A garden-tool brand that sells online needs a wire-free robotic lawn mower for small family gardens. Its buyers will not bury a boundary wire. They want to unpack the mower, set it without a phone and leave it to work by daylight. It must tell lawn from paving and beds, avoid obstacles, obey the brand's magnetic barrier strip, and stop mowing in rain. Children and pets may be near, so lifting it or pressing a stop control must stop the blades.

It travels by parcel. Transit damage, leaks and difficult set-up would come back as returns, so owners must be able to change the battery and blades themselves. It sells in the middle of the market: cost matters, but not before safety. The brand's slide-on battery and charging dock already exist.

| Need | Target or limit |
|---|---|
| Volume | 30,000 a year |
| Lawn | 500 m², all cut within two days of 10 h |
| Cutting width | at least 160 mm |
| Cutting height | 25 mm or lower to 70 mm or higher |
| Slope | 30% |
| Size, packed | at most 620 × 430 × 270 mm |
| Mass with battery | at most 9 kg |
| Lifting | by one hand, at twice its weight |
| Running time | 3 h at a mean of 29 W |
| Recharge | within 2.5 h |
| Sealing | IP45 |
| Blade stop | within 2 s; EN 50636-2-107 |
| Parcel | 0.8 m drop in its carton |
| Battery | 21.6 V, 4.0 Ah, 86 Wh; 80 × 128 × 56 mm, 0.8 kg |
| Dock | tongue needs a mouth 70 mm wide, from 98 to 127 mm above ground; one pole on each side; 2 A |

**Design reasoning**

**What the lawn asks of speed, push and energy**

I size everything for the 9 kg limit.

- Slope: with a rolling drag of 0.15 on grass, a 30% climb takes 9 × 9.81 × (0.287 + 0.15 × 0.958) = 38 N.
- Lifting: 2 × 9 × 9.81 = 177 N, taken as 180 N.
- Energy: 86 Wh over 3 h leaves 28.7 W for everything. Electronics take about 5 W and the wheels about 6 W on the level, so the cutter may average some 18 W. That suits frequent trimming, not tall grass.

**Layout: where the alternatives lose**

| Choice | Taken | Rejected, and why |
|---|---|---|
| Finding the edge | camera, with two ultrasonic sensors | satellite positioning needs a base station and open sky, which a walled garden lacks |
| Drive | two rear wheels steering by speed difference, one front caster | four driven wheels add two 0.65 kg gearmotors to an estimated 7.5 kg: 8.8 kg of the 9 kg allowed, before their shafts and housings |
| Cutter | three swinging blades | a rigid 180 × 40 × 2 mm steel bar carries 15 J at 2,970 rpm; one 2.6 g blade carries 0.65 J |
| Cutting height | raise the cutter | raising a 9 kg body through the same cam takes over ten times the knob torque |

The lens is 183 mm up and looks down 35°, so its axis meets the ground 183 / tan 35° = 261 mm ahead. The price is that it works by daylight only. Magnetometers on the front board read the barrier strip, and two electrodes on the control panel sense rain. The panel's display, dial and four keys set the mower without a phone.

The disc lies 131 mm ahead of the axle, between drive wheels and caster, with its height knob directly above. The battery sits at the tail, where a hatch can reach it. Its middle is 30 mm behind the axle, which helps grip but lightens the nose.

**Wheel drives that spare the gearbox**

The wheels measure 205 mm over their lugs. The climb needs 38 × 0.1025 / 2 = 1.95 N m at each; the 24 V planetary gearmotors give 2.5 N m rated and 4 N m peak. At 27 rpm the mower moves at 0.29 m/s.

Each wheel has its own 12 mm shaft in two 6901 bearings, 12 mm between their middles. With half of 9 kg on the tread's middle, 32.5 mm outside the outer bearing, that bearing carries 44 × 44.5 / 12 = 163 N. A side push of 44 N at the ground adds 44 × 102.5 / 12 = 376 N, still under its static rating of about 1,460 N. A 3 mm cross pin floats in a slot of the shaft and passes only torque, so wheel loads stay out of the gearbox.

At peak both wheels push with 2 × 4 / 0.1025 = 78 N. One tooth of the blade shield's front comb may meet a root with all of that, so every tooth has a fin running back over the shield's roof. The outermost teeth take the push largely sideways; their bending is still to be worked out.

**One knob, 60 mm of cutter travel**

The blade motor drives the disc directly: 0.16 N m rated, against about 0.06 N m for 18 W at 2,970 rpm. The blade corners sweep 180 mm.

The motor hangs in a keyed cup. Two opposite pins on the cup run in a two-start helical track on the knob's sleeve, so the lift acts through the cup's middle and does not cock it. The knob turns 340° for 60 mm, in seven positions 10 mm apart. About 0.8 kg of cutter needs 7.8 × 0.0635 / 2π = 0.08 N m before friction. So steep a track can run back, so a sprung ball is to hold each step; its spring has yet to be sized against 0.08 / 0.018 = 4.4 N there.

**Lift, bump and stop**

The caster's stem drops 10 mm when the nose is lifted. A magnet on it then leaves two Hall switches, either of which brakes the disc without the controller. The drop spring gives about 1.6 N. That is deliberately light, because a climb unloads the nose, and a slope must not read as a lift. Even at 35%, a little over the target, the nose should still bear some 4 N (estimate, to be tested). Starting uphill takes from that, so the controller must limit the acceleration.

The stop key works two normally closed, sealed switches. One opens the motor supply; the other shorts the motor windings.

The shell is fixed. A floating shell would detect bumps directly, but needs sprung mounts, sensors and open gaps all round. I read a bump from wheel-motor current instead.

**Water stops at an inner case**

The outer body has a hatch, knob, keys and seams, so I do not seal it. The main, front and vision boards sit in a tub and lid, closed by a 4 mm silicone cord in a 3.2 mm groove: 20% squeeze. Panel and battery have their own covers, and the stop board is potted.

Seven leads leave through sealed sockets on the lid, each with its own size, coding or number of pins, so that none can be crossed. The blade motor's lead rises inside the cup's key, clear of the cutting chamber, and a loop pays out the 60 mm of travel.

**Materials and processes at 30,000 a year**

| Pieces | Material | Process |
|---|---|---|
| Shell, wheels, shield, caster halves | PP | injection moulding |
| Hood, deck, hatch, bezel, controls, trim | ASA, for sunlight | injection moulding |
| Tub, lid, motor cup | PP-GF30 | injection moulding |
| Handle, disc, caster fork | PA6-GF30 | injection moulding |
| Drive and caster housings | PBT-GF30 | injection moulding; drive bearing seats then bored |
| Battery bay, charging socket | PC-ABS V0 | injection moulding |
| Cam sleeve | acetal | injection moulding, four jaws |
| Lid and panel gaskets; battery cap | silicone; EPDM | rubber moulding |
| Wheel shafts; hubs | stainless steel | turned and milled; sintered |
| Disc hub; lens ring | aluminium | turned; stamped |
| Circuit boards | FR4 | etched and soldered |
| Blades; charging contacts | stainless 420; phosphor bronze | stamped |
| Pins, caster stem, blade screws, blade nuts | stainless, bolt steel, brass | cold headed |
| Overlay, window, films; terminal gasket | PC; foam | die cut |
| Knob cap | TPE | injection moulding |
| Springs | stainless 304 | coiled |

Moulding asks for draft: about 0.5° or more on most drawn walls, and about 4° where the mould's halves shut on each other. The motor cup's sliding outside stays straight, so two side jaws form it.

Motors, bearings, camera, transducers, sealed connectors, switches, seals and standard screws are bought.

**Building it, and opening it again**

1. Wheel drives, caster, front board and main board go into the tub. The lid, which carries the vision board, closes it with 12 screws.
2. The cutter goes up its well from below and is clipped under the knob's place.
3. The battery bay is screwed to the lid.
4. Hood, deck, nose and hatch are built onto the shell. This body is held above the lid while its five plugs are done up, then lowered and held by four screws from below.
5. Knob, wheels and disc come last.

Owners reach the battery through the hatch and a pull-off cap, and the blades from below with a hexagon key. Service takes off the knob and lifts the body without opening the sealed case.

**Check against the brief**

| Target | Verdict |
|---|---|
| 500 m² in two days | missed along walls, else to be tested; 0.29 × 0.18 × 3,600 = 188 m²/h, so two charges a day sweep the area 4.5 times before overlap |
| Cutting width | met, 180 mm against 160 mm |
| Cutting height | met, 20 to 80 mm against 25 to 70 mm |
| 30% slope | torque met, 1.95 of 2.5 N m; grip to be tested |
| Size | mower about 548 × 384 × 239 mm, handle folded; packing still to be designed within the rest |
| Mass | estimated at 7.5 kg; to be weighed |
| 3 h at 29 W | missed narrowly, 86 / 29 = 2.97 h with no reserve; to be tested; would 2.5 h do for the buyer? That keeps 86 − 2.5 × 29 = 13.5 Wh back, and sweeps the lawn 3.8 times instead of 4.5 |
| Recharge | 4.0 Ah / 2 A = 2 h plus taper; to be tested |
| Lifting | handle pins at 20 MPa (90 N × 4.75 mm on 6 mm), against a yield of some 200 MPa; whole load path to be tested |
| IP45 | to be tested, first where lid screws stand 123 mm apart |
| Blade stop, EN 50636-2-107 | to be tested |
| Lawn edge, obstacles, barrier strip, rain | sensors chosen, none proven; recognition and switching thresholds to be set in garden trials |
| Parcel drop | to be tested; packing must not bear on the stop key, which is among the highest points; with (270 − 239) / 2 = 15.5 mm above and below, a flat drop means at least 800 / 15.5 = 52 g, for which wheels, caster and battery rails must first be worked out |
| Battery, dock | met as drawn: 80.6 mm between the bay's ribs for the 80 mm pack; mouth 70 × 29 mm, which its tolerance may only enlarge |
| Volume and cost | processes suit 30,000; not costed |

Trade-offs I accept, save where a change or question follows:

- A strip at least 100 mm wide stays uncut along walls: 192 mm half width less 90 mm, plus the gap that the mower keeps from the wall. The brief wants it all cut: may owners trim this strip by hand? The buyer must say.
- At the lowest cut the shield's rim runs 14 mm above the ground. If it catches on uneven turf, the lowest step must rise to 25 mm, which the brief allows.
- The drive wheels have no drop sensors, so only the inertial sensor notices a lifted tail. Wheels and shell are fixed, so the tail needs a sprung feeler on the ground between the wheels, with its own lift switch that brakes the disc without the controller.
- There is no parking brake; shorted windings only slow the mower, so gear friction must hold it, on a 30% slope against 9 × 9.81 × 0.287 × 0.1025 / 2 = 1.3 N m at each wheel. If it rolls there when switched off, it needs a brake.
- The vision processor's exact type and pins are still to be fixed.

The tail's feeler and lift switch are not in the model that follows yet. Release waits until they have been tried with the disc running, also over hollows, the mower has stayed put on that slope, and the buyer has answered on the strip and the running time.

design.py (build123d, millimetres) builds the pieces and their assembly, and ends with product, the parts list, where each made piece names the folder of its shop programs. Its other words: bodies: what moves as one, the first standing still; joins: how the copies of a body hold; joints: a tree, each at 0 in the pose drawn; holds_by: the pair that keeps a setting, or hand, or load; lifted: off the floor for this move; stops: copies that meet at the end of a range; couples: gears, screws, belts and cables; followers: pushed along until they touch; rolls: how it runs on the floor; springs: their two ends; cables: drawn only; order: each copy with the way it comes from, and how far; show: about six seconds of the product at work; along: threaded on before the wire is fixed; limbs: a latch, tab or flap that bends as part of its piece; yearly: how many are made in a year; spec: the ratings, loads, sizes and flows of such a product; turn: leaves its place by turning; drives: what moves each axis; tools: tool points with their payload. Part 1 of 4:

FILE: design.py
"""Camera-guided robot mower. The nose points to -y; the origin lies on the ground under the middle of the drive axle."""

import math
from functools import cache

from build123d import *


# ---------------------------------------------------------------- main sizes
AXLE_Z = 102.5  # also the radius over the lugs
CUTTER_Y = -131  # knob, cam sleeve, blade motor and disc share this axis
CUT_HIGH, CUT_LOW, CUT_STEPS = 80, 20, 7  # the knob stands at the highest step
KNOB_TURN = 340
SWIVEL_Y, TRAIL, CASTER_R = -300, 20, 35
HANDLE_Y, HANDLE_Z = -112, 226
HINGE_Y, HINGE_Z, HATCH_OPEN = 116, 136.5, 180  # battery hatch
DIAL_Y = -223
SKIN, SHELL_WALL, CASE_WALL, SEAM = 2.5, 3, 3, 0.3
LEAST_DRAFT, SHUT_OFF = 0.6, 4  # the second where the mould's halves shut on each other, as at the fenders' legs and the handle's rear notches
WALL_COVE, COVE, RIB_COVE = 1.5, 1, 0.6  # inside radii: between the case's walls, between thinner walls, and at ribs, bosses and grooves
SIDES = (1, -1)

PILOT = {2.9: 2.2, 3.5: 2.7, 4.2: 3.2}  # holes for thread-forming screws
CLEAR = {2.9: 3.2, 3.5: 3.9, 4.2: 4.6}
BOSS = {2.9: 6, 3.5: 7.2, 4.2: 8.6}

# ---------------------------------------------------------------- skin
# Plans run from the nose round the left side to the tail. Tables give (station of the plan, value).
HEM_Z, WAIST_Z, WALL_Z, ROOF_Z = 35, 100, 168, 207
WAIST = [(0, -392), (34, -389), (66, -380), (99, -363), (126, -339), (146, -308), (157, -273), (164, -234), (169, -170), (172, -100), (165, -32), (142, 30), (111, 82), (66, 113), (0, 122)]
WALL = [(0, -378), (32, -375), (62, -367), (94, -352), (120, -331), (137, -303), (144, -271), (147, -233), (148, -170), (148, -100), (143, -35), (128, 22), (102, 68), (60, 93), (0, 98)]
ROOF = [(0, -320), (20, -318), (38, -312), (58, -302), (74, -289), (84, -273), (89, -253), (91, -226), (91, -170), (91, -105), (91, -48), (91, 2), (85, 34), (48, 48), (0, 51)]
LOWER_LEAN, BAND_LEAN, WALL_LEAN, BAND_STEP = 0.1, 0.06, 0.09, 1.6
GUARD_TOP = [(0, 38), (1.8, 38), (2.1, 47), (2.4, 59), (3, 63), (5, 69), (5.9, 73), (6.4, 59), (6.9, 43), (7.3, 43), (9, 51), (14, 51)]
GUARD_PROUD = [(0, 0.3), (1.7, 0.3), (2.2, 2.2), (4, 2.6), (5, 3.5), (6, 5), (7, 9), (8, 10.5), (9, 12), (10, 10), (11, 6), (12, 4), (14, 4)]
BAND_TOP = [(0, 113), (2, 114), (4, 117), (6, 120), (8, 124), (9, 126), (14, 126)]
SHOULDER = [(0, WALL_Z, 0.1), (0.05, 179, 0.3), (0.2, 189, 0.65), (0.45, 198, 0.9), (0.73, 203.5, 1), (1, ROOF_Z, 1)]  # share of the way to the roof, height, how far the inside drops
ARCH_Z = 106
FENDER = [(108, 100, 92), (119, 122, 113), (144, 121, 113), (159, 115, 113), (174, 111, 113), (200, 100, 113)]  # x, reach ahead of the axle, radius
FENDER_EDGE = [(165, -140), (169, -110, 20), (161, -82, 100), (162, -5, 150), (147, 50, 100), (122, 84, 6), (90, 84)]
HOOD_SEAM = [(-540, 151), (-244, 172), (-216, 181), (-212, 250)]  # y, z at the shell's widest line
SEAM_X, SEAM_SKEW = 147, 0.62

SPINE_FOOT = [(0, -424), (14, -422), (25, -410), (39, -381), (55, -345), (70, -305), (81, -263), (89, -219), (95, -181), (98, -130), (98, -50), (97, 26), (94, 80), (77, 105), (39, 111), (0, 112)]
SPINE_FLANK = [(0, -415, 192), (13, -413, 192), (23, -403, 192), (36, -378, 192), (52, -343, 194), (66, -304, 197), (76, -263, 200), (84, -219, 203), (88, -181, 205), (90, -130, 207), (90, -50, 207), (89, 26, 206), (87, 76, 198), (72, 99, 194), (37, 105, 194), (0, 106, 194)]
SPINE_CREASE = [(0, -408, 214), (12, -406, 214), (22, -397, 215), (34, -375, 216), (49, -341, 218), (62, -303, 220), (72, -262, 221), (80, -219, 222), (83, -181, 222), (85, -130, 222), (85, -50, 222), (84, 26, 218), (82, 73, 213), (68, 95, 209), (35, 101, 209), (0, 102, 209)]
SPINE_EDGE = [(0, -378, 239), (11, -377, 239), (20, -371, 239), (30, -357, 239), (41, -329, 238), (51, -298, 232), (60, -262, 227), (67, -219, 227), (70, -181, 227), (72, -130, 227), (72, -50, 227), (71, 24, 222), (69, 66, 219), (58, 84, 217), (30, 89, 217), (0, 90, 217)]
SPINE_FOOT_Z = 130
PLATEAU_Z, DECK_Z = 239, 227
SPINE_TOP = [(-440, PLATEAU_Z), (-328, PLATEAU_Z, 60), (-282, DECK_Z, 30), (-20, DECK_Z, 100), (26, 222), (130, 214)]
CHEEK = [
    [(0, -380, 146), (42, -374, 146), (68, -366, 146), (90, -356, 146), (111, -342, 146), (128, -325, 146), (140, -303, 146), (147, -274, 146), (150, -243, 146), (150, -210, 146), (140, -175, 146), (80, -155, 146), (0, -153, 146)],
    [(0, -378, 166), (42, -372, 166), (67, -364, 167), (89, -354, 168), (109, -340, 169), (126, -323, 171), (137, -301, 174), (144, -273, 176), (147, -243, 176), (146, -211, 175), (136, -177, 174), (78, -158, 174), (0, -156, 174)],
    [(0, -374, 175), (41, -368, 175), (63, -359, 177), (82, -347, 180), (101, -332, 183), (118, -315, 187), (131, -295, 192), (137, -270, 197), (139, -243, 195), (137, -213, 190), (127, -181, 188), (74, -163, 186), (0, -161, 186)],
    [(0, -364, 182), (37, -358, 182), (54, -347, 185), (69, -333, 190), (84, -318, 196), (98, -302, 202), (108, -285, 209), (113, -265, 212), (114, -242, 210), (113, -215, 206), (106, -187, 202), (66, -171, 202), (0, -169, 202)],
    [(0, -346, 189), (26, -342, 190), (36, -332, 193), (44, -320, 198), (51, -307, 205), (57, -293, 210), (62, -278, 215), (65, -261, 218), (67, -241, 219), (68, -218, 218), (67, -196, 214), (48, -184, 214), (0, -182, 214)],
]
# The scoop, from its back wall forward: y, inner x, outer x, floor, roof, radius at the inner floor.
SCOOP = [(-257, 78, 129, 174, 207.3, 15), (-276, 74, 131, 173, 209.3, 15), (-304, 68, 133, 171, 213.5, 14), (-342, 54, 134, 169, 217, 11), (-365, 47, 135, 168, 219, 8), (-392, 40, 136, 167, 221, 6)]
SCOOP_FLANK = [(82, -240), (200, -240), (200, -420), (48, -420)]  # in plan: the part of a cheek that lies clear of the spine
SCOOP_LIP, LIP_Z = [(72, -292), (78.5, -277.4, 4), (100, -276.3, 50), (119.5, -265.3, 6), (130.5, -278), (130.5, -292)], (215, 196)  # in plan; the roof ends in a land of 1 mm


# shell
WINDOW = [(0, -318), (62, -318, 12), (62, 14, 8), (56, 30, 8), (56, 108), (0, 108)]
SILL_Z = 140
RECESS, RECESS_Y = [(0, 83), (49, 83, 10), (67, 160), (68, 185), (0, 185)], -352
HOOD_TOWERS = [(11, -332, 214), (125, -228, 181)]  # x, y, height of the seat
CHASSIS_POSTS = [(86, -280, 147), (108, -48, 183)]
DECK_SCREWS = [(75, -148), (72, 15)]
BEZEL_SCREWS = [(46.5, 102), (48, 124)]
KNUCKLE_X, KNUCKLE_R = (47, 53), 4

# hood, deck and hatch
FLOOR_Z = 214  # of the handle's bed and the knob's well
TONGUE_X, TONGUE_END = 53.3, -25
BED = (-126, 6.5)
BROW = [(0, 194.3), (17, 194.3, 9), (25.5, 176.5), (41, 176.5, 10), (42.5, 140), (0, 140)]
FANG = [(0, 150), (54, 150, 6), (65.5, 160), (65.5, 172), (0, 172)]
WELL_R = 39
PANEL = [(0, -283), (46, -283, 16), (59, -189, 16), (0, -189)]
PANEL_Z, OVERLAY_Z, OVERLAY, FILM, PANE = 213.5, 226.6, 0.25, 0.5, 1  # top of the panel board, seat of the overlay, and sheet thicknesses
PANEL_SEAL, PANEL_CORD, COVER_Z, COVER_SCREWS = (-54, 54, -282, -183, 6), 2, (194, 217), [(60.5, -262), (60.5, -203), (24, -288.5), (24, -176.5)]  # cover under the panel
LEAD_CLIP, CLIP_DROP = (-43, -196), 3.5  # holds the stop lead under that cover
DISPLAY_Y, DISPLAY = -258, (44, 24)
KEYS = [(35, -237), (35, -216)]
RAIN_Y, RAIN_X = -195, 4.5
PANEL_SCREWS = [(36, -272), (45, -202)]
TONGUE_SCREWS = [(48.3, -97), (48.3, -33)]
STOP_X, STOP_Y, STOP_TRAVEL = 36, (-83, -37), 3
STOP_SPRING_X, STOP_SWITCH, STOP_SCREW, STOP_BOARD_Z, STOP_FINGER_Z = 25, (8, -59), (14, -70), 217, 229
POT_GAP, POT_WALL, POT_Z, STOP_REST, STOP_DRAIN = 0.6, 1.6, (221.6, 222.4), (15, -53), (44, -56)  # the stop board is potted: top of the resin and of its wall
SONAR_X, SONAR_Y, SONAR_Z, HORN_X, HORN_SCREW_X = 109, -262, 191.5, 103.5, 88
PIN_X, PIN_D = (45, 68), 6
GROOVE, GROOVE_DEPTH, GROOVE_PITCH = 1.4, 0.6, 4.6  # the grooves run fore and aft, in line from the ramp to the hatch
RAMP_GROOVES, SCALE_R = (-319, -287), WELL_R + 10  # their ends on the ramp, and the plain ring round the knob
SCOOP_RIM, RIM_STEP = 2, 0.9  # a sunk band frames each scoop
GILLS, GILL_AT, GILL_PITCH, GILL_NOTCH = 6, (87, -207), (5.2, -2.4), (3.6, 8, 1.2)  # grooves on each cheek, and the notch that ends each: width, length and depth
LABEL = (-44, 44, 30.5, 51, 1.5)  # sunk field on the name plate
HATCH_Y, PLATE_X, PLATE_END, PLATE_Z = 26, 57, 56, 229
LATCH_X, LATCH_ROOT = 9.2, 88

# nose
BEZEL = [  # y, outline
    (-401, [(0, 81), (54, 81, 16), (73, 155, 1), (70, 155, 1), (59, 142, 8), (0, 142)]),
    (-388, [(0, 75.5), (56, 75.5, 20), (76, 158, 2.5), (69, 158, 2.5), (57, 144.5, 8), (0, 144.5)]),
    (-356, [(0, 74), (58, 74, 20), (84, 159.5, 4), (65.7, 159.5, 5), (54.5, 149.7, 6), (0, 149.7)]),
]
BEZEL_ROOM = [
    (-399, [(0, 82.8), (52, 82.8, 14), (68, 146, 0.5), (66, 146, 0.5), (60, 139.8, 9), (0, 139.8)]),
    (-387, [(0, 78), (54, 78, 18), (72.8, 155.5, 0.6), (70.2, 155.5, 0.6), (58, 142.2, 10), (0, 142.2)]),
    (-350, [(0, 76.4), (56.5, 76.4, 18), (82, 157.2, 1.6), (66.3, 157.2, 2.5), (55.3, 148, 8), (0, 148)]),
]
BEZEL_FACE = [(0, -399), (30, -397.5), (55, -393), (69, -386), (88, -360)]  # in plan at its foot; it leans back
FUNNEL = [(-402, [(0, 86.5), (56, 86.5, 14), (64, 137.5, 9), (0, 137.5)]), (-391, [(0, 88), (54, 88, 13), (62, 136.5, 8), (0, 136.5)]), (-380, [(0, 98), (35, 98, 2), (35.5, 127, 2), (0, 127)])]
NICHE = [(0, 144), (27, 144, 7), (26, 162, 30), (17.5, 192.4, 9), (0, 192.4)]
NICHE_FRAME = [(0, 141), (40, 141), (33.5, 147, 6), (31, 165, 20), (24.5, 177), (16.6, 194, 8.5), (0, 194)]
NICHE_LIP = [(-392, 138), (-394, 160, 30), (-401, 177, 20), (-414, 193), (-414, 200)]
LENS, LENS_TILT = (0, -398.6, 183.4), 35
CAMERA_SEAT, CAMERA_GROOVE = -2, (8.3, 0.75)  # shoulder of the sealed module, and radius and depth of its O-ring's groove
FLANK_SCREW = (14, 156)
SOCKET_Y, SOCKET = (-377.3, -340), (39, 97, 128)
CONTACT_X, CONTACT_Z = 24, 114

# ---------------------------------------------------------------- chassis
TUB = [(0, -322), (48, -322, 25), (88, -215, 60), (88, 68, 28), (0, 68)]
TUB_Z, NOSE_Z, VAULT_Z, RIM_Z, LID_Z, DOME_Z = 66, 85, 108, 140, 142.5, 158
VAULT = (-238, -31)
GASKET, GASKET_AT, GASKET_Z = 4, 2.4, 136.8  # cord, its place outside the wall, floor of its groove
LID_SCREWS = [(51, -327), (86.3, -251), (99, -170), (99, -85), (99, 38), (52, 79)]
LID_BOSS_Z, LID_LUG, LID_WEB = RIM_Z - 13, 8, 2.4  # foot of each screw's boss; width of the lug that ties it to the flange, and of the web that ties it to the wall
DOME = [(0, -312), (41, -312, 20), (79, -213, 50), (79, 42, 8), (58, 42, 8), (58, -42, 6), (0, -42)]
PORTS = {  # the lid's sealed sockets, no two of which take the same plug: place, and the way that the plug points
    **{name: (52 - 26 * k, -205, -90) for k, name in enumerate(("stop", "panel", "camera", "charge", "sonar"))}, "battery": (60, -72, 180), "blade": (-60, -72, 180),
}
SIGNAL_PORT, POWER_PORT = (8, 10, 19, 24), (12, 16, 21, 26)  # M8 and M12 connectors: thread of the plug and in the lid, height of the plug's arm and its length
PORT_SIZES = {name: POWER_PORT if name in ("battery", "blade") else SIGNAL_PORT for name in PORTS}
PLUG_Z, GLAND_HOLE, GLAND_WALL = DOME_Z - 3.5, 12.2, 2  # the panel cover has an M12 gland
VENT, HARNESS_X, FORKS_Y, LANE_X = (62, -135), 72.5, (-160, -112), 49
MAIN_BOARD, MAIN_SCREWS, MAIN_Z = (-76, 76, -58, 56), [(68, -51), (68, 49)], 127
FRONT_BOARD, FRONT_SCREWS, FRONT_Z = (-52, 52, -284, -244), [(46, -250), (46, -278)], 96
VISION_BOARD, VISION_SCREWS, VISION_Z = (-32, 32, -307, -239), [(27, -244), (27, -301)], 142
PANEL_BOARD, STOP_BOARD, BOARD, BOARD_CORNER = (-50, 50, -278, -187), (-18, 18, -77.5, -49), 1.6, 2
VISION_CHIP, BLADE_CHIP, BLADE_CHIP_SIZE = (0, -272), (-45, -16), (7, 5)
SOCKETS = {  # where each board has the socket of a lead
    "battery": (67, -26), "left motor": (67, 6), "right motor": (-67, 6), "blade motor": (-67, -26), "charge": (50, -51), "front": (28, -51), "vision": (6, -51), "panel": (-16, -51), "stop": (-40, -51),
    "front main": (9, -249), "sonar": (-9, -249), "vision main": (-11, -245), "camera": (12, -245), "panel main": (-13, -262), "stop main": (0, -73),
}
BAY_X, BAY_Y, BAY_TOP, BAY_SCREWS, BAY_Z = 44.2, (-38.5, 84), 206, [(50.5, -23), (50.5, 52)], 153.5
BAY_PARTING, BAY_DRAFT, BAY_FLANGE, BAY_PAD, CAP_Y = 59, 0.55, 55, 207, (77, 96.8)
PACK, PACK_Z, RAIL_Z = (-40, 40, -34, 94), (146.2, 192, 202), (192.6, 196)  # MX 24 V slide-on pack
RAIL_END, RAIL_LEAD, RUNNER_X, RUNNER_Z = 50, (12, 2), 28, (165, 180)  # the rails' lead-in, and the ribs that bring the pack to them
BLADE_X, TERMINAL_X, TERMINAL_Z, LATCH_Y = (-8, 0, 8), 20, 197, 70
TERMINAL_SEAT, TERMINAL_HOLE, COLLAR, FOAM = 46, (12.3, 4.8), 3, (2, 1.4)  # the foam as cut and as squeezed

# wheel drive, measured along the axle from the centreline
MOTOR_FACE, MOTOR_D, MOTOR_LENGTH, MOTOR_PCD = 101, 42, 91, 36
DRIVE_SCREW, SPIGOT_D, MOTOR_SCREW_AT = 21.5, 47.5, MOTOR_FACE + 4
RING_SEAT, RING_LEAD = (1.55, 2.8), (2, 18)  # depth and width of the room for the spigot's O-ring; length and angle of the tub's lead-in (ISO 3601-2)
MOTOR_SHAFT = 8
SHAFT_BORE, SHAFT_THREAD = (MOTOR_SHAFT + 0.3, 12), (8, 1.25, 168)  # diameter and depth; diameter, pitch and start
DRIVE_PIN, DRIVE_PIN_AT, DRIVE_SLOT, MOTOR_SHAFT_END = (3, 16), 109.5, (3.2, 111), 115  # the motor's cross pin floats in a slot: its width, and the centre of its end
SHAFT_D, FLATS, COLLAR_AT, BEARINGS_AT, SEAL_AT = 12, 9.5, 105, (119, 131), 140.5
SEAT_D, HOUSING_AT = 23.92, (MOTOR_FACE - 8, SEAL_AT + 7.3)  # the bearings' press seats, and the housing's two ends
BEARING_D, BEARING_W, COLLAR_R, MOTOR_FLAT = 24, 6, 8.7, 3
HUB_AT, HUB_FLANGE, HUB_HEX, SHAFT_END = (150, 166.5), (30, 4), 20, 180
WHEEL_AT, WEB_AT, TYRE_R, LUGS = (141, 192), 162, 92, 24
COVER_R, COVER_AT, COVER_EDGE, COVER_SEAT, CLIP_R = 88.2, 190, 184, 170, 87.5
BIG_POCKET = [(13, 0, 3), (27, -27, 3), (68, -33, 2), (77, 0, 70), (68, 33, 2), (27, 27, 3)]
SMALL_POCKET = [(14, 0, 4.5), (75, -17.5, 2), (75, 17.5, 2)]

# cutter and height mechanism, at the highest step
CUT_TRAVEL = CUT_HIGH - CUT_LOW
CAM_LEAD = CUT_TRAVEL * 360 / KNOB_TURN
SHIELD_Z, CUP_Z, CUP_TOP, CUP_R, KEY_R, PIN_BOSS = 94, 96.5, 196, 35.9, 39.7, 10
CUP_KEYS, FOLLOWERS = {0: 3.6, 180: 10.4}, (90, 270)  # angle and width of each key; two opposite pins lift the cup in its middle
LEAD_R, LEAD_BORE, LEAD_Z, LEAD_WINDOW = 35.1, 5.4, (119, 164), (17, 160)  # the motor's lead rises in the wide key, and leaves by a window in the lid's tower: width and sill
WELL_Z, GUIDE_R, GUIDE_TOP, WELL_RING_Z, TOWER_Z = 101, 40.6, 146, 136.4, (200.5, 204.5)
SLEEVE_Z, SLEEVE_R, SLEEVE_WALL, FOLLOWER_Z = 122, 28, 2.2, 190
TRACK_HIGH, TRACK_CREST, TRACK_FLANK, TRACK_PLAY, TRACK_OVER = 3, 1.2, 23, 0.4, 11  # each pin runs between two helical ribs, which pass the knob's range by so many degrees
FOLLOWER_D, FOLLOWER_TIP, FOLLOWER_HEAD = 5, SLEEVE_R + 0.4, (7.4, 38.5, 39.5)
CLIP_GROOVE = (10, TOWER_Z[1] + 2.5, TOWER_Z[1] + 3.8)  # for an E-clip DIN 6799 10
DETENT_R, DETENT_Z, DETENT_SEAT, DETENT_SPRING = 18, 198.95, 183.2, 14
KNOB_SEAT, KNOB_TOP, KNOB_R, KNOB_HUB, KNOB_CROWN, STUB_D, STUB_FLATS = 226, 236, 35, 16.5, 160, 12, 9
GATE_RELIEF = (4.4, 0.8)  # width and depth of the slot in the knob's seat that clears the gate on the sleeve's stub
BLADE_MOTOR_PCD, SHIELD_SCREWS = 38, (29.8, 4, 60)
SHIELD_R, SHIELD_RIM, COMB, COMB_GAP, COMB_FIN = 97, 74, range(-150, -29, 10), 8, (104, 2.5)  # angles and width of the comb's gaps; reach and thickness of each tooth's fin
FIN_TOP, FIN_RAMP = 104, (CUP_R + 6, 70)  # each fin runs on over the shield's roof to the ring round the cup: its crest, and the radii between which it rises
DISC_HUB_Z, DISC_SCREW_R, DISC_R, PIVOT_R = (85.5, 92.5), 10.5, 72, 63
BLADE, BLADE_HOLE, BLADE_CORNER, BLADE_BEVEL = (-8.5, 26.5, 18, 0.6), 6.4, 0.6, 25
BLADE_NUT, NUT_RELIEF = (8, 8), (4.2, 1.6)  # diameter and length of the nut, and of the counterbore that clears the screw's run-out
NUT_HEAD = (10, 2.5)  # its hexagon lies in the top of the disc: across flats, and height

# caster
CASTER_W, FORK_X, CROWN_Z, CROWN_END, STEM_Z, CASTER_DROP = 22, (26, 30), 72, 9, (70, 132), 10
AXLE_D, AXLE_GROOVE, AXLE_BUSH, CASTER_HUB = 5.95, (5, 0.75), (6, 8, 6, 12), FORK_X[0] - 1.4  # groove for an E-clip DIN 6799 5; bore, outside, length and flange of a bush
BARREL_Z, BARREL_D, CASTER_SCREW_X, CASTER_TOWER = (82, 117), 16.7, 34, 136
STEM_D, STEM_GROOVE = 7.9, (7.6, BARREL_Z[1] + 1 + CASTER_DROP, BARREL_Z[1] + 1.9 + CASTER_DROP)
DROP_COIL, DROP_SEAT = (11, 0.5), STEM_GROOVE[1] + 1.3  # the spring that drives the lifted caster down is guided by the stem, and stands on a shim over the circlip; it is lighter than the nose on the steepest climb

# handle and controls
HANDLE_X, HANDLE_LENGTH, HANDLE_BAR, HANDLE_FACES = (54, 78), 116, 28, (-8, 11)
LEDGE_Z, LEDGE_Y, LEDGE_IN = (60, 100), (-2, 2), (5.5, 2.5)  # a notch at the front and one at the rear of each leg leave a ledge to lift it by
STOP_TOP, STOP_AT, STOP_SPRING, KEY_FLANGE = 239, sum(STOP_Y) / 2, 23, 2.2
DIAL_R, DIAL_Z, FLUTES, INLAY_D = 19, (228.3, 237.3), 30, 26
STOP_COIL, DETENT_COIL = (8, 0.7), (4.8, 0.7)  # outside and wire
LENS_RING, LENS_EAR, LENS_THREAD = (21, 2), (25, 5), (14, 0.5)
STRIP, STRIP_W, STRIP_R = 0.25, 16, 1.5
CONTACT = [(19, -332.8), (37.7, -332.8), (37.7, -346), (32.6, -365), (38.85, -375.5)]  # middle line in plan: a bow whose tip slides on the socket's wall


# ---------------------------------------------------------------- sketch and loft helpers
def tan(degrees):
    return math.tan(math.radians(degrees))


def polar(r, degrees, about=(0, 0)):
    return (about[0] + r * math.cos(math.radians(degrees)), about[1] + r * math.sin(math.radians(degrees)))


def ring_of(r, count, first=0, about=(0, 0)):
    return [polar(r, first + 360 * k / count, about) for k in range(count)]


def paired(*spots):
    """Each spot and its twin on the other side."""
    return [(side * x, *rest) for x, *rest in spots for side in SIDES]


def both(half):
    """A symmetric outline from its +x half."""
    return [*half, *((-x, *rest) for x, *rest in reversed(half) if x)]


def rect(x0, x1, y0, y1, r=0):
    return [(x0, y0, r), (x1, y0, r), (x1, y1, r), (x0, y1, r)]


def outline(corners, z=0, grow=0, least=0.3):
    """A closed wire through corners (x, y, radius) at height z, moved outward by grow; no radius shrinks below least."""
    spots = [Vector(c[0], c[1], z) for c in corners]
    sense = math.copysign(1, sum(a.cross(b).Z for a, b in zip(spots, spots[1:] + spots[:1])))
    turns = []
    for k, here in enumerate(spots):
        come, go = (here - spots[k - 1]).normalized(), (spots[(k + 1) % len(spots)] - here).normalized()
        angle = math.atan2(come.cross(go).Z, come.dot(go))
        here += Vector((come + go).Y, -(come + go).X) * (sense * grow / (1 + come.dot(go)))
        r = corners[k][2] if len(corners[k]) > 2 else 0
        r = r and max(r + grow * sense * math.copysign(1, angle), least)
        cut = r * abs(math.tan(angle / 2))
        turns.append((here - come * cut, r and here + (go - come).normalized() * (r / math.cos(angle / 2) - r), here + go * cut))
    edges = []
    for (a, middle, b), (onward, _, _) in zip(turns, turns[1:] + turns[:1]):
        edges += [Edge.make_three_point_arc(a, middle, b)] if (a - b).length > 1e-6 else []
        edges.append(Edge.make_line(b, onward))
    return Wire(edges)


def side_face(a, b):
    """The face between two edges: a plane or a cone where they allow it."""
    if a.geom_type == GeomType.LINE and (a % 0).cross(b % 0).length < 1e-9:
        return Face(Wire.make_polygon([a @ 0, a @ 1, b @ 1, b @ 0]))
    if a.geom_type == GeomType.CIRCLE and (a.arc_center - b.arc_center).cross(a.normal()).length < 1e-7:
        return Face.revolve(Edge.make_line(a @ 0, b @ 0), math.degrees(a.length / a.radius), Axis(a.arc_center, a.normal()))
    return Face.make_surface_from_curves(a, b)


def stepped(corners, levels, plane=Plane.XY, least=0.3):
    """A solid through one outline at several (z, grow)."""
    wires = [outline(corners, z, grow, least) for z, grow in levels]
    sides = [side_face(a, b) for low, high in zip(wires, wires[1:]) for a, b in zip(low.edges(), high.edges())]
    return plane * Solid(Shell([Face(wires[0]), *sides, Face(wires[-1])])).fix()


def block(corners, z0, z1, draft=1, grow=0, plane=Plane.XY):
    """The outline at z0, drawn to z1 and narrowing by the draft."""
    if not draft:
        return plane * Solid.extrude(Face(outline(corners, z0, grow)), (0, 0, z1 - z0))
    return stepped(corners, [(z0, grow), (z1, grow - abs(z1 - z0) * tan(draft))], plane)


def turned(profile, at=(0, 0), plane=Plane.XY):
    """A profile of (radius, z, corner radius) revolved about z through at."""
    return plane * (Pos(*at) * Solid.revolve(Face(Plane.XZ * outline(profile)), 360, Axis.Z))


def post(at, d, z0, z1, draft=1, plane=Plane.XY):
    """A pin or boss of diameter d at z0 that narrows toward z1."""
    return turned([(0, z0), (d / 2, z0), (d / 2 - abs(z1 - z0) * tan(draft), z1), (0, z1)], at, plane)


def rib(a, b, thick, z0, z1, draft=0.6, plane=Plane.XY):
    """A straight wall from a to b, thick at z0."""
    a, b = Vector(a), Vector(b)
    side = Vector(-(b - a).Y, (b - a).X).normalized() * thick / 2
    return block([(p.X, p.Y) for p in (a - side, b - side, b + side, a + side)], z0, z1, draft, plane=plane)


def screw_boss(at, size, seat, root, plane=Plane.XY):
    """A boss from its root in a wall to the seat that a screw draws tight."""
    return post(at, BOSS[size], seat, root, -0.7, plane)


def pilot(at, size, seat, end, plane=Plane.XY):
    """A thread-forming screw's hole from just outside the seat, with a lead-in and draft."""
    way, r = math.copysign(1, end - seat), PILOT[size] / 2 + 0.04
    return turned([(0, seat - way), (r + 0.4, seat - way), (r + 0.4, seat), (r, seat + 0.5 * way), (r - abs(end - seat) * tan(LEAST_DRAFT), end), (0, end)], at, plane)


def hexagon(flats, z0, z1):
    return block(ring_of(flats / math.sqrt(3), 6), z0, z1, 0)


def sector(r0, r1, z0, z1, start, sweep, at=(0, 0)):
    """Part of a ring, from the angle start."""
    return Pos(*at) * Rot(0, 0, start) * Solid.revolve(Face(Plane.XZ * outline(rect(r0, r1, z0, z1))), sweep, Axis.Z)


def round_about(solids, count, first=0, at=(0, 0)):
    """Copies at even angles about z."""
    return [Pos(*at) * Rot(0, 0, first + 360 * k / count) * solid for k in range(count) for solid in solids]


def cord_ring(corners, z, cord, grow=0):
    """A round cord laid along an outline."""
    path = outline(corners, z, grow)
    with BuildPart() as ring:
        with BuildSketch(Plane(origin=path @ 0, z_dir=path % 0)):
            Circle(cord / 2)
        sweep(path=path)
    return ring.part


def twin(solid):
    """A solid and its mirror image on the other side."""
    return [solid, solid.mirror(Plane.YZ)]


def rooted(builder, solids, r):
    """Adds the solids to a piece, and rounds their roots."""
    add(solids)
    fillet(builder.edges(Select.NEW), r)


def rounded_end(solid, axis, end, r):
    """The solid with the edges of its first (0) or last (-1) face along the axis rounded."""
    return solid.fillet(r, solid.faces().sort_by(axis)[end].edges())


FRONT = Plane(origin=(0, 0, 0), x_dir=(1, 0, 0), z_dir=(0, -1, 0))  # sketch x, z; heights run toward the nose
SIDE = Plane.YZ  # sketch y, z; heights run to the left


def read(table, t):
    """A table's value at t, on a curve that never overshoots it."""
    rates = [(b[1] - a[1]) / (b[0] - a[0]) for a, b in zip(table, table[1:])]
    slopes = [0, *(2 * p * q / (p + q) if p * q > 0 else 0 for p, q in zip(rates, rates[1:])), 0]
    k = max(i for i, row in enumerate(table[:-1]) if row[0] <= t)
    (t0, a), (t1, b) = table[k], table[k + 1]
    u, h = (t - t0) / (t1 - t0), t1 - t0
    return (1 + 2 * u) * (1 - u) ** 2 * a + u * (1 - u) ** 2 * h * slopes[k] + u * u * (3 - 2 * u) * b + u * u * (u - 1) * h * slopes[k + 1]


def half_ring(spots):
    """A spline from the centreline round the left side back to the centreline, square to it at both ends."""
    spots = [Vector(p) for p in spots]
    return Edge.make_spline(spots, [(spots[1].X, 0, 0), (-spots[-2].X, 0, 0)], parameters=list(range(len(spots))), scale=False)


def outward(spots):
    """The level direction out of a half ring at each of its spots."""
    runs = [Vector(b) - Vector(a) for a, b in zip(spots, spots[2:])]
    return [Vector(0, -1), *(Vector(run.Y, -run.X).normalized() for run in runs), Vector(0, 1)]


def sunk(spots, inward, down):
    """A half ring moved in and down: the inside of a wall."""
    return [Vector(p) - out * inward - Vector(0, 0, down) for p, out in zip(spots, outward(spots))]


def lofted(tiers):
    """A symmetric solid through tiers of half rings. Each tier is smooth, and creases lie between tiers."""
    left = [face for tier in tiers for face in Shell.make_loft([Wire([half_ring(spots)]) for spots in tier], ruled=len(tier) == 2).faces()]
    caps = [Face(Wire(twin(half_ring(spots)))) for spots in (tiers[0][0], tiers[-1][-1])]
    return Solid(Shell([*left, *(face.mirror(Plane.YZ) for face in left), *caps])).fix()


# ---------------------------------------------------------------- outer bodies; sink gives the body that lies so far inside
@cache
def shell_body(sink=0):
    stations = [k / 5 for k in range(5 * len(WAIST) - 4)]
    waist, wall, roof = ([Vector(curve.Value(t).Coord()) for t in stations] for curve in (half_ring(plan).geom_adaptor() for plan in (WAIST, WALL, ROOF)))
    rows = []
    for t, low, high, out in zip(stations, waist, wall, outward(waist)):
        lower = lambda z, proud=0: low + out * ((WAIST_Z - z) * LOWER_LEAN + proud) + Vector(0, 0, z)
        band = lambda z: low - out * ((z - WAIST_Z) * BAND_LEAN + BAND_STEP) + Vector(0, 0, z)
        upper = lambda z: high + out * (WALL_Z - z) * WALL_LEAN + Vector(0, 0, z)
        cove = lambda start, face, rise: [start, (start + face(start.Z + 0.45 * rise) * 2 + face(start.Z + rise)) / 4, face(start.Z + rise)]
        guard, proud, top = read(GUARD_TOP, t), read(GUARD_PROUD, t), read(BAND_TOP, t)
        rows.append([lower(HEM_Z - (sink > 0), proud), *cove(lower(guard, proud), lower, 3 + 1.3 * proud), lower(WAIST_Z - 0.5), band(WAIST_Z + 1.5), *cove(band(top), upper, 3 + (band(top) - upper(top)).length)])
    rings = [sunk(spots, sink, 0.45 * sink * (k > 0)) for k, spots in enumerate(zip(*rows))]
    for share, z, drop in SHOULDER:
        rings.append(sunk([a + (b - a) * share + Vector(0, 0, z) for a, b in zip(wall, roof)], sink * math.sqrt(1.03 - drop**2), sink * drop))
    return lofted([rings[a : b + 1] for a, b in ((0, 1), (1, 3), (3, 4), (4, 5), (5, 6), (6, 8), (8, 9), (9, len(rings) - 1))])


def arch(x, ahead, r, foot, splay=SHUT_OFF):
    """The outline of a wheel arch at x: an arc over the axle, drawn out ahead, on two splayed legs."""
    drop, top = (ARCH_Z - foot) * tan(splay), (x, 0, ARCH_Z + r)
    front = Edge.make_bezier((x, -ahead, ARCH_Z), (x, -ahead + 0.55 * r * tan(splay), ARCH_Z + 0.55 * r), (x, -0.55 * ahead, ARCH_Z + r), top)
    rear = Edge.make_bezier(top, (x, 0.55 * r, ARCH_Z + r), (x, r - 0.55 * r * tan(splay), ARCH_Z + 0.55 * r), (x, r, ARCH_Z))
    toe, heel = (x, -ahead - drop, foot), (x, r + drop, foot)
    return Wire([Edge.make_line(toe, front @ 0), front, rear, Edge.make_line(rear @ 1, heel), Edge.make_line(heel, toe)])


@cache
def fender_body(sink=0):
    """The left fender. Its inside runs on outward, and cuts the wheel's opening."""
    foot = HEM_Z - 2 if sink else WAIST_Z - 30
    arches = [arch(x + sink * (1, 0.6, 0, 0, 0, 0)[k], ahead - sink * (0.4, 1, 1, 1.1, 1.1, 1)[k], r - sink * (k > 0), foot) for k, (x, ahead, r) in enumerate(FENDER)]
    arches[0] = arches[0].rotate(Axis((FENDER[0][0], 0, ROOF_Z), (0, 1, 0)), SHUT_OFF)
    flare = Solid.make_loft(arches[:2], ruled=True).fuse(Solid.make_loft(arches[1:]))
    return flare if sink else flare & block([(FENDER_EDGE[-1][0], FENDER_EDGE[0][1]), *FENDER_EDGE], 60, 230, 0.7, 1)


def hood_ground(sink=0):
    """All that lies above and ahead of the seam between hood and shell."""
    (y0, z0), (y1, z1), (y2, z2), (y3, z3) = HOOD_SEAM
    shift = lambda x: Pos(x, (SEAM_X - x) * SEAM_SKEW)
    face = Face(SIDE * outline([(y0, z0), (y1, z1, 40), (y2, z2, 10), (y3, z3), (y0, z3)], grow=sink))
    left = Solid.extrude(shift(0) * face, (200, -200 * SEAM_SKEW, 0))
    return left.fuse(left.mirror(Plane.YZ))


def spine_top(side, grow=0):
    """All that lies above (1) or below (-1) the spine's top."""
    far = DECK_Z + 60 * side
    return block([*SPINE_TOP, (SPINE_TOP[-1][0], far), (SPINE_TOP[0][0], far)], -110, 110, 0, grow, SIDE)


@cache
def spine_body(sink=0):
    foot = sunk([(x, y, SPINE_FOOT_Z - 3 * sink) for x, y in SPINE_FOOT], sink, 0)
    flank, crease = sunk(SPINE_FLANK, sink, 0.2 * sink), sunk(SPINE_CREASE, 0.8 * sink, 0.8 * sink)
    past = sunk([Vector(b) + (Vector(b) - Vector(a)) * 0.6 for a, b in zip(SPINE_CREASE, SPINE_EDGE)], 0.5 * sink, 0.9 * sink)
    peak = [Vector(p.X * 0.8, p.Y * 0.95, 270) for p in past]
    body = lofted([[foot, flank, crease], [crease, past], [past, peak]]).cut(spine_top(1, sink))
    creases = [edge for edge in body.edges().filter_by(GeomType.BSPLINE) if edge.center().Z > 200 and edge.bounding_box().size.X > 1]
    return body.fillet(COVE, creases) if sink == SKIN else body


@cache
def cheek_body(sink=0):
    rings = [sunk(spots, sink * inward, sink * down) for spots, (inward, down) in zip(CHEEK, ((1, 1), (1, 0.15), (0.8, 0.65), (0.4, 0.95), (0.2, 1)))]
    return lofted([rings, [rings[-1], [Vector(p.X * 0.4, -230 + (p.Y + 230) * 0.4, 221 - sink) for p in rings[-1]]]])


def scoop(grow=0, roof=None):
    """The left cheek's scoop; with a roof, the column above it, which the core leaves filled."""
    wires = []
    for k, (y, x0, x1, z0, z1, r) in enumerate(SCOOP):
        top, lean = (roof, 0.02 * (roof - z0)) if roof else (z1, 0)
        wires.append(FRONT * outline([(x0, z0, r), (x1, z0, 16), (x1 + lean, top, 16), (x0 - lean, top + 3, 7)], -y - grow * (k == 0), grow))
    back = wires[0].rotate(Axis((0, SCOOP[0][0] + grow, SONAR_Z), (1, 0, 0)), -LEAST_DRAFT * bool(roof))
    return Solid.make_loft([back, *wires[1:]])


# ---------------------------------------------------------------- shell
def nose_recess(grow=0):
    return block(both(RECESS), -RECESS_Y - grow, 430, -1, grow, FRONT)


def shell_window(grow=0):
    return block(both(WINDOW), SILL_Z - grow, 240, -1, grow)


def socket_hole(grow=0):
    x, low, high = SOCKET
    return block(rect(-x, x, low, high, 2), 335, 360, 0, SKIN + SEAM + grow, FRONT)


@cache
def shell_form(sink=0):
    """The shell as one solid, sink under its outside."""
    with BuildPart() as form:
        add(shell_body(sink))
        add([hood_ground(sink), nose_recess(sink).rotate(Axis((0, RECESS_Y + sink, CONTACT_Z), (1, 0, 0)), -LEAST_DRAFT * (sink > 0))], mode=Mode.SUBTRACT)
        add([post((x, y), 14.5 - 1.7 * sink, seat - sink, 150, -1) for x, y, seat in paired(*HOOD_TOWERS)])
        add(twin(fender_body(sink)))
    return form.part


def knuckle_holes():
    return [post((HINGE_Y, HINGE_Z), 2.96, side * (KNUCKLE_X[0] - 1), side * (KNUCKLE_X[1] + 1), 0, SIDE) for side in SIDES]


@cache
def make_shell():
    r, (inner, outer) = KNUCKLE_R, KNUCKLE_X
    knuckle = [(HINGE_Y - 13, HINGE_Z - 7.5), (HINGE_Y - 3, HINGE_Z - 22.5), (HINGE_Y + r + 0.3, HINGE_Z - 11), (HINGE_Y + r, HINGE_Z + r, r - 0.1), (HINGE_Y - r, HINGE_Z + r, r - 0.1), (HINGE_Y - r - 0.3, HINGE_Z - 4)]
    with BuildPart() as shell:
        add(shell_form())
        add(twin(block(knuckle, inner, outer, 0, 0, SIDE)))  # hatch hinge
        add(shell_form(SHELL_WALL), mode=Mode.SUBTRACT)
        for (x, y, seat), root in zip(CHASSIS_POSTS, (165.3, 202.3)):  # bosses for the chassis
            add(twin(screw_boss((x, y), 4.2, seat, root)))
            add(twin(pilot((x, y), 4.2, seat, root - 1)), mode=Mode.SUBTRACT)
        add([shell_window(), socket_hole(), *knuckle_holes()], mode=Mode.SUBTRACT)
        add([post((x, y), CLEAR[3.5], seat - 5, seat + 1, 0) for x, y, seat in paired(*HOOD_TOWERS)], mode=Mode.SUBTRACT)
        add([post(at, CLEAR[4.2], ROOF_Z - 5, ROOF_Z + 1, 0) for at in paired(*DECK_SCREWS)], mode=Mode.SUBTRACT)
        add([post(at, CLEAR[3.5], 347, 354, 0, FRONT) for at in paired(*BEZEL_SCREWS)], mode=Mode.SUBTRACT)
    return shell.part


# ---------------------------------------------------------------- hood
def brow(grow=0):
    return block(both(BROW), 355, 430, 0, grow, FRONT)


def tongue(grow=0, low=FLOOR_Z, high=250):
    return block(rect(-TONGUE_X, TONGUE_X, -200, TONGUE_END, 6), low, high, 0.5, grow)


def well(grow=0):
    r = WELL_R + grow
    rim = [(r - 1.1, DECK_Z - grow, COVE), (r + 1, DECK_Z - grow), (r + 1, DECK_Z + 5)] if grow else [(r - 1, DECK_Z - 1.5), (r + 0.5, DECK_Z), (r + 0.6, DECK_Z + 5)]
    return turned([(0, FLOOR_Z - grow), (r - 3, FLOOR_Z - grow, 3 + grow), *rim, (0, DECK_Z + 5)], (0, CUTTER_Y))


@cache
def hood_room(sink):
    """The hollow under spine and cheeks, sink under the outside."""
    cheeks, columns = cheek_body(sink), twin(scoop(sink, 240))
    with BuildPart() as room:
        add(cheeks.cut(*columns))
        if sink == SKIN:  # the scoops' backs and outer walls have rounded roots
            for zone, column in zip(twin(block(SCOOP_FLANK, 100, 260, 0)), columns):
                flank = (cheeks & zone).cut(column).solid()
                roots = [edge for edge in flank.edges() if column.distance_to(edge @ 0.5) < 0.01 and zone.shell().distance_to(edge @ 0.5) > 0.1 and cheeks.shell().distance_to(edge @ 0.5) < 0.01]
                add(zone, mode=Mode.SUBTRACT)
                add(flank.fillet(COVE, roots))
        add(spine_body(sink))
        add(well(sink), mode=Mode.SUBTRACT)
    return room.part


def hood_reach():
    """Where the hood lies: ahead of its seam, in the tongue, round the knob's well, and down beside the bezel."""
    return hood_ground().fuse(tongue(), post((0, CUTTER_Y), 2 * WELL_R + 9, ROOF_Z, DECK_Z + 5, 0), block(both(FANG), 356, 430, 0, 0, FRONT))


def pin_slots(grow=0):
    slot = [(HANDLE_Y - 3.25, FLOOR_Z - 1), (HANDLE_Y + 3.25, FLOOR_Z - 1), (HANDLE_Y + 3.1, HANDLE_Z + 3.1, 3.05), (HANDLE_Y - 3.1, HANDLE_Z + 3.1, 3.05)]
    return twin(rounded_end(block(slot, PIN_X[0] - SEAM - grow, 60, 0, grow, SIDE), Axis.X, 0, RIB_COVE))


def grooves(count, front, rear):
    """Fine grooves, count of them on each side of the middle one, cut into the spine's top."""
    bars = [block(rect(x - GROOVE / 2, x + GROOVE / 2, front, rear), FLOOR_Z, 245, 0) for x in (GROOVE_PITCH * k for k in range(-count, count + 1))]
    return Compound(Compound(bars).cut(Pos(0, 0, -GROOVE_DEPTH) * spine_top(-1)).solids())


def height_ticks():
    angles = (90 + k * KNOB_TURN / (CUT_STEPS - 1) for k in range(CUT_STEPS))
    return [rib(*(polar(WELL_R + r, angle, (0, CUTTER_Y)) for r in (2, 6)), 1, DECK_Z - GROOVE_DEPTH, DECK_Z + 1, 0) for angle in angles]


def gills():
    """The left cheek's grooves, and the notches at their ends."""
    wide, long, deep = GILL_NOTCH
    ends = [Vector(GILL_AT) + Vector(GILL_PITCH) * k for k in range(GILLS)]
    lines = [rib((end.X, SCOOP[0][0] + 1), (end.X, end.Y + 1), GROOVE, 195, 225, 0) for end in ends]
    notches = [block(rect(end.X - wide / 2, end.X + wide / 2, end.Y, end.Y + long), 195, 225, 0) for end in ends]
    return [Compound(bars).cut(Pos(0, 0, -depth) * cheek_body()) for bars, depth in ((lines, GROOVE_DEPTH), (notches, deep))]


def sonar_holes(grow=0):
    return [post((x, SONAR_Z), d + 2 * grow, 251.5, 259, 0, FRONT) for x, d in ((SONAR_X, 20.4), (HORN_SCREW_X, CLEAR[2.9]))]


def cover_pilots():
    return [pilot(at, 2.9, COVER_Z[1], COVER_Z[1] + 7.3) for at in paired(*COVER_SCREWS)]

@cache
def make_hood():
    seal, rim = rect(*PANEL_SEAL), COVER_Z[1]
    with BuildPart() as room:  # the rib that presses the panel's gasket, and screw bosses, hang into it
        add(hood_room(SKIN))
        add(block(seal, rim, 245, -0.7, 0.8).cut(block(seal, rim - 1, 246, 0.7, -0.8)), mode=Mode.SUBTRACT)
        fillet(room.edges(Select.NEW), RIB_COVE)
        add([*(screw_boss(at, 2.9, rim, 245) for at in paired(*COVER_SCREWS)), *(screw_boss((x, y), 3.5, seat, 245) for x, y, seat in paired(*HOOD_TOWERS))], mode=Mode.SUBTRACT)
    lug = [(HANDLE_Y - 7.2, FLOOR_Z), (HANDLE_Y + 7.2, FLOOR_Z), (HANDLE_Y + 7, HANDLE_Z + 7, 6.9), (HANDLE_Y - 7, HANDLE_Z + 7, 6.9)]
    with BuildPart() as hood:
        add(cheek_body())
        add(twin(scoop(SCOOP_RIM, 240).cut(Pos(0, 0, -RIM_STEP) * cheek_body())), mode=Mode.SUBTRACT)
        add(spine_body())
        add(twin(rounded_end(scoop(), Axis.Y, -1, COVE)), mode=Mode.SUBTRACT)
        add(twin(block(SCOOP_LIP, *LIP_Z, SHUT_OFF)), mode=Mode.SUBTRACT)
        add(room.part, mode=Mode.SUBTRACT)
        add(hood_reach(), mode=Mode.INTERSECT)
        add(tongue().cut(rounded_end(tongue(-SKIN, FLOOR_Z - 1, DECK_Z - SKIN), Axis.Z, -1, COVE)) & block(rect(-60, 60, BED[0] - 4, 0), FLOOR_Z, DECK_Z - 1, 0))  # skirt round the tongue
        add(twin(stepped(lug, [(PIN_X[0] - SKIN, -2), (PIN_X[0] + 1, 0), (TONGUE_X + 0.2, 0)], SIDE)))  # caps over the handle's pins
        fillet([edge for edge in hood.edges(Select.NEW) if FLOOR_Z + 1 < edge.center().Z < DECK_Z - 1 and abs(edge.center().X) < TONGUE_X - 1], RIB_COVE)
        add([brow(), well(), *pin_slots()], mode=Mode.SUBTRACT)
        add([post((0, CUTTER_Y), 20, FLOOR_Z - 5, DECK_Z, 0), *(hole for left in sonar_holes() for hole in twin(left))], mode=Mode.SUBTRACT)
        add(block(rect(-STOP_X, STOP_X, *STOP_Y, 2), FLOOR_Z, DECK_Z + 1, 0, SEAM), mode=Mode.SUBTRACT)
        # control panel
        add(block(both(PANEL), OVERLAY_Z, 240, -3, 0.2), mode=Mode.SUBTRACT)
        add([block(display_outline(0.2), 220, 230, 0), block(display_outline(3.2), OVERLAY_Z - PANE, 230, 0)], mode=Mode.SUBTRACT)
        add(post((0, DIAL_Y), 13.4, 220.3, 225.3, -0.7))  # holds the O-ring round the encoder's bush
        add(turned([(0, 220), (5.1, 220), (4.7, 220.7), (4.7, 222.4), (3.7, 222.4), (3.7, 230), (0, 230)], (0, DIAL_Y)), mode=Mode.SUBTRACT)
        add([*(post(at, 15, 220, 230, 0) for at in paired(*KEYS)), *(post(at, 5.2, 220, 230, 0) for at in paired((RAIN_X, RAIN_Y)))], mode=Mode.SUBTRACT)
        # screw bosses
        bosses = [(at, 2.9, PANEL_Z, 225.3, 224.3) for at in paired(*PANEL_SCREWS)] + [(at, 3.5, FLOOR_Z, 225.3, 224.6) for at in paired(*TONGUE_SCREWS)]
        add([screw_boss(*row[:4]) for row in bosses])
        add([*(pilot(*row[:3], row[4]) for row in bosses), *cover_pilots()], mode=Mode.SUBTRACT)
        add([pilot((side * x, y), 3.5, seat, end) for (x, y, seat), end in zip(HOOD_TOWERS, (235.5, 198)) for side in SIDES], mode=Mode.SUBTRACT)
        plain = [post((0, CUTTER_Y), 2 * SCALE_R, FLOOR_Z, 250, 0), *twin(block(rect(PIN_X[0] - 5, 60, HANDLE_Y - 9, HANDLE_Y + 9), FLOOR_Z, 250, 0))]
        add([grooves(7, *RAMP_GROOVES), grooves(10, PANEL[-1][1] + 3, TONGUE_END + 1).cut(*plain), *height_ticks()], mode=Mode.SUBTRACT)
        for left in gills():
            add(twin(left), mode=Mode.SUBTRACT)
    return hood.part


# ---------------------------------------------------------------- deck and hatch
def handle_bed(grow=0):
    return block(rect(-110, 110, BED[0], BED[1]), FLOOR_Z - grow, 245, -SHUT_OFF, grow) if grow else block([(BED[0], FLOOR_Z, 1), (BED[1], FLOOR_Z, 5), (BED[1] + 1, 245), (BED[0] - 0.8, 245)], -110, 110, 0, 0, SIDE)


def name_plate(sink=0):
    foot, top = both([(0, 9), (PLATE_X - 1, 9, 2), (PLATE_X - 1, PLATE_END, 4), (0, PLATE_END)]), both([(0, 27), (48, 27, 2), (48, PLATE_END - 1.5, 3), (0, PLATE_END - 1.5)])
    if sink:
        foot, top = ([corner[:2] for corner in corners if corner[0]] for corners in (foot, top))
    plate = Solid.make_loft([outline(foot, 217 - 5 * sink, -sink + 0.15), outline(foot, 220 - sink / 2, -sink), outline(top, PLATE_Z - sink, -sink / 2)], ruled=True)
    return plate.fillet(COVE, plate.edges() - plate.edges().group_by(Axis.Z)[0]) if sink == SKIN else plate


def deck_plan(grow=0):
    return block(both([(0, -200), (110, -200), (110, HATCH_Y), (PLATE_X, HATCH_Y, 2), (PLATE_X, PLATE_END + 0.3, 4), (0, PLATE_END + 0.3)]), ROOF_Z - 100 * grow, 250, 0, grow)


@cache
def deck_form(sink=0):
    with BuildPart() as form:
        add(spine_body(sink))
        add(name_plate(sink))
        add(handle_bed(sink), mode=Mode.SUBTRACT)
        if sink == SKIN:
            fillet([edge for edge in form.edges(Select.NEW) if edge.length > 100 and edge.center().Y > BED[0]], COVE)
    return form.part


def pot_room(grow=0):
    """The well in which the stop board is potted."""
    return block(rect(*STOP_BOARD, BOARD_CORNER), FLOOR_Z, POT_Z[1] + 1, -LEAST_DRAFT, POT_GAP + grow)


def stop_bosses():
    return [*(screw_boss(at, 2.9, STOP_BOARD_Z, FLOOR_Z - 1) for at in paired(STOP_SCREW)), *(post(at, 3, FLOOR_Z - 1, STOP_BOARD_Z) for at in paired(STOP_REST))]


@cache
def make_deck():
    cradle = [(HANDLE_Y - 3, FLOOR_Z - 1), (HANDLE_Y + 3, FLOOR_Z - 1), (HANDLE_Y + 2.85, HANDLE_Z - 3.05), (HANDLE_Y - 2.85, HANDLE_Z - 3.05)]
    with BuildPart() as deck:
        add(deck_form())
        add(deck_form(SKIN).cut(*(screw_boss(at, 4.2, ROOF_Z - 1, 240) for at in paired(*DECK_SCREWS))), mode=Mode.SUBTRACT)
        add(deck_plan(), mode=Mode.INTERSECT)
        add([hood_ground(SEAM), block(rect(-TONGUE_X, TONGUE_X, -200, BED[0] + 3), ROOF_Z - 1, 250, 0, SEAM)], mode=Mode.SUBTRACT)
        add(post((0, CUTTER_Y), 2 * WELL_R + 3, ROOF_Z, 230, 0), mode=Mode.SUBTRACT)
        add([grooves(13, BED[1] - 1, HATCH_Y - 2).cut(name_plate()), block(rect(*LABEL), PLATE_Z - GROOVE_DEPTH, PLATE_Z + 1, -5)], mode=Mode.SUBTRACT)
        # what carries the handle, the stop key's springs and its board
        add(twin(block(cradle, PIN_X[0] + 1, TONGUE_X - 1, 0, 0, SIDE)))
        add([post(at, 5, FLOOR_Z - 1, FLOOR_Z + 4) for at in paired((STOP_SPRING_X, STOP_AT))])
        stop = paired(STOP_SCREW)
        add(block(rect(*STOP_BOARD, BOARD_CORNER), FLOOR_Z - 1, POT_Z[1], LEAST_DRAFT, POT_GAP + POT_WALL).cut(pot_room()))
        add(stop_bosses() + [post(at, BOSS[2.9], FLOOR_Z - 1, ROOF_Z + 0.5) for at in stop])
        add([pilot(at, 2.9, STOP_BOARD_Z, ROOF_Z + 1.6) for at in stop], mode=Mode.SUBTRACT)
        add([post(SOCKETS["stop main"], 3.6, ROOF_Z, FLOOR_Z + 1, 0), *(post(at, 6, ROOF_Z, FLOOR_Z + 1, 0) for at in paired(STOP_DRAIN))], mode=Mode.SUBTRACT)  # for the lead, and for rain
        add([rib((side * 57, y), (side * 88, y), 1.8, FLOOR_Z - 2, ROOF_Z) for side in SIDES for y in (HANDLE_Y - 6.5, HANDLE_Y + 8)])  # take the handle's heels down to the shell
        add([post(at, CLEAR[3.5], ROOF_Z, 220, 0) for at in paired(*TONGUE_SCREWS)], mode=Mode.SUBTRACT)
        add([pilot((side * x, y), 4.2, ROOF_Z, end) for (x, y), end in zip(DECK_SCREWS, (221.5, 218.5)) for side in SIDES], mode=Mode.SUBTRACT)
    return deck.part


def hatch_holes():
    return [post((HINGE_Y, HINGE_Z), 3.15, side * 34.5, side * KNUCKLE_X[0], 0, SIDE) for side in SIDES]


@cache
def make_hatch():
    r = KNUCKLE_R
    knuckle = [(HINGE_Y - 7, HINGE_Z), (HINGE_Y - r, HINGE_Z - r, 3), (HINGE_Y + r, HINGE_Z - r, r - 0.1), (HINGE_Y + r, HINGE_Z + r, r - 0.1), (HINGE_Y - 7, HINGE_Z + r)]
    tooth = [(PLATE_END - 3, 213.8), (PLATE_END + 3.5, 213.8), (PLATE_END + 4, 218.5), (PLATE_END + 0.9, 218.5), (PLATE_END + 0.8, 216.8), (PLATE_END - 1.3, 216.8)]  # its sloping nose ducks under the name plate
    ribs = [block(rect(x - 0.65, x + 0.65, PLATE_END - 5, 120), 186, 230, -LEAST_DRAFT) for x in (GROOVE_PITCH * k for k in range(-11, 12))]
    with BuildPart() as hatch:
        add(spine_body())
        add(block(rect(-110, 110, 0, 130), HINGE_Z, 250, 0), mode=Mode.INTERSECT)
        add([spine_body(SKIN), deck_plan(0.6)], mode=Mode.SUBTRACT)
        add(shell_body(-0.5), mode=Mode.SUBTRACT)
        add(Compound(ribs).cut(Pos(0, -0.7, -0.8) * spine_body()), mode=Mode.SUBTRACT)
        add(twin(block(knuckle, 33, KNUCKLE_X[0] - SEAM, 0, 0, SIDE)))  # hinge
        add(hatch_holes(), mode=Mode.SUBTRACT)
        add(twin(block(rect(LATCH_X - 0.6, LATCH_X + 0.6, PLATE_END - 5, LATCH_ROOT), 205, 230, 0)), mode=Mode.SUBTRACT)  # frees the catch
        add(block(tooth, -6, 6, 0, 0, SIDE))
    return hatch.part


# ---------------------------------------------------------------- nose
CAMERA = Plane(origin=LENS, x_dir=(1, 0, 0), z_dir=(0, -math.cos(math.radians(LENS_TILT)), -math.sin(math.radians(LENS_TILT))))


def front_loft(rows, grow=0):
    return Solid.make_loft([FRONT * outline(both(half), -y, grow) for y, half in rows], ruled=True)


def bezel_face(sink=0):
    """All that lies behind the bezel's curved face."""
    def plan(z, back):
        curve = Edge.make_spline([(x, y + back + sink * (1 + (x / 90) ** 2), z) for x, y in both(BEZEL_FACE)[::-1][: len(BEZEL_FACE) - 1][::-1] + BEZEL_FACE])
        corners = [curve @ 1, (BEZEL_FACE[-1][0], -340, z), (-BEZEL_FACE[-1][0], -340, z), curve @ 0]
        return Wire([curve, *(Edge.make_line(a, b) for a, b in zip(corners, corners[1:]))])

    return Solid.make_loft([plan(70, -0.5), plan(170, 6)], ruled=True)


def niche(grow=0):
    """The camera's pocket: its roof leans out over it."""
    up = lambda run: tuple(CAMERA.from_local_coords((0, run, 0)))[1:]
    profile = block([(-430, 138), (-398, 138), (*up(-31), 4), up(20), (-430, up(20)[1])], -50, 50, 0, grow, SIDE)
    return block(both(NICHE), 420, 370, 1, grow + 0.4, FRONT) & profile


def behind_frame(start, grow=0):
    """The way by which the mould reaches the back of the frame, from start ahead of the axle."""
    return block(both(NICHE_FRAME), start, 345, -SHUT_OFF, grow + 0.55 - (start - 345) * tan(LEAST_DRAFT), FRONT)


def behind_lip(sink=0):
    return block([*NICHE_LIP, (-350, 200), (-350, 138)], -50, 50, 0, 0, SIDE).moved(Pos(0, sink))


def bezel_room(sink):
    return (front_loft(BEZEL_ROOM, SKIN - sink) & bezel_face(sink)).cut(Pos(0, sink) * front_loft(FUNNEL, sink - 1.5))


def niche_frame():
    return block(both(NICHE_FRAME), 345, 420, LEAST_DRAFT, 0.55, FRONT)


@cache
def make_bezel():
    frame = niche_frame()
    with BuildPart() as bezel:
        add(front_loft(BEZEL) & bezel_face())
        add([bezel_room(SKIN), frame & behind_lip(3.2)], mode=Mode.SUBTRACT)
        add(behind_frame(389), mode=Mode.SUBTRACT)
        add(shell_body(-SEAM).cut(nose_recess(-SEAM)), mode=Mode.SUBTRACT)
        add(frame.cut(behind_lip(3.2)).fuse(niche(2) & frame) & behind_lip() & spine_body(-0.2))
        add([screw_boss(at, 3.5, -RECESS_Y + SKIN, 385.5, FRONT) for at in paired(*BEZEL_SCREWS)])
        add([screw_boss(at, 2.9, 371, 383, FRONT) for at in paired(FLANK_SCREW)])
        add(twin(block(rect(10.15, 12, 182, 186), 399.5, 384, LEAST_DRAFT, 0, FRONT)))  # keep the camera level
        add([niche(), front_loft([*FUNNEL, (-370, FUNNEL[-1][1])]), post((0, 0), 14.3, -6, 1, 0, CAMERA)], mode=Mode.SUBTRACT)
        add([pilot(at, 3.5, -RECESS_Y + SKIN, 380, FRONT) for at in paired(*BEZEL_SCREWS)], mode=Mode.SUBTRACT)
        add([pilot(at, 2.9, 371, 380, FRONT) for at in paired(FLANK_SCREW)], mode=Mode.SUBTRACT)
    return bezel.part


def flank_form(sink=0):
    rows = [(-399, [(0, 150.5), (25, 150.5), (23, 175.7, 3), (0, 175.7)]), (-377, [(0, 150.15), (39, 150.15), (37.5, 176.05, 8), (0, 176.05)]), (-368.5 + 2 * sink, [(0, 150), (41.8, 150), (40.6, 176.2, 9.7), (0, 176.2)])]
    return front_loft(rows, -sink)
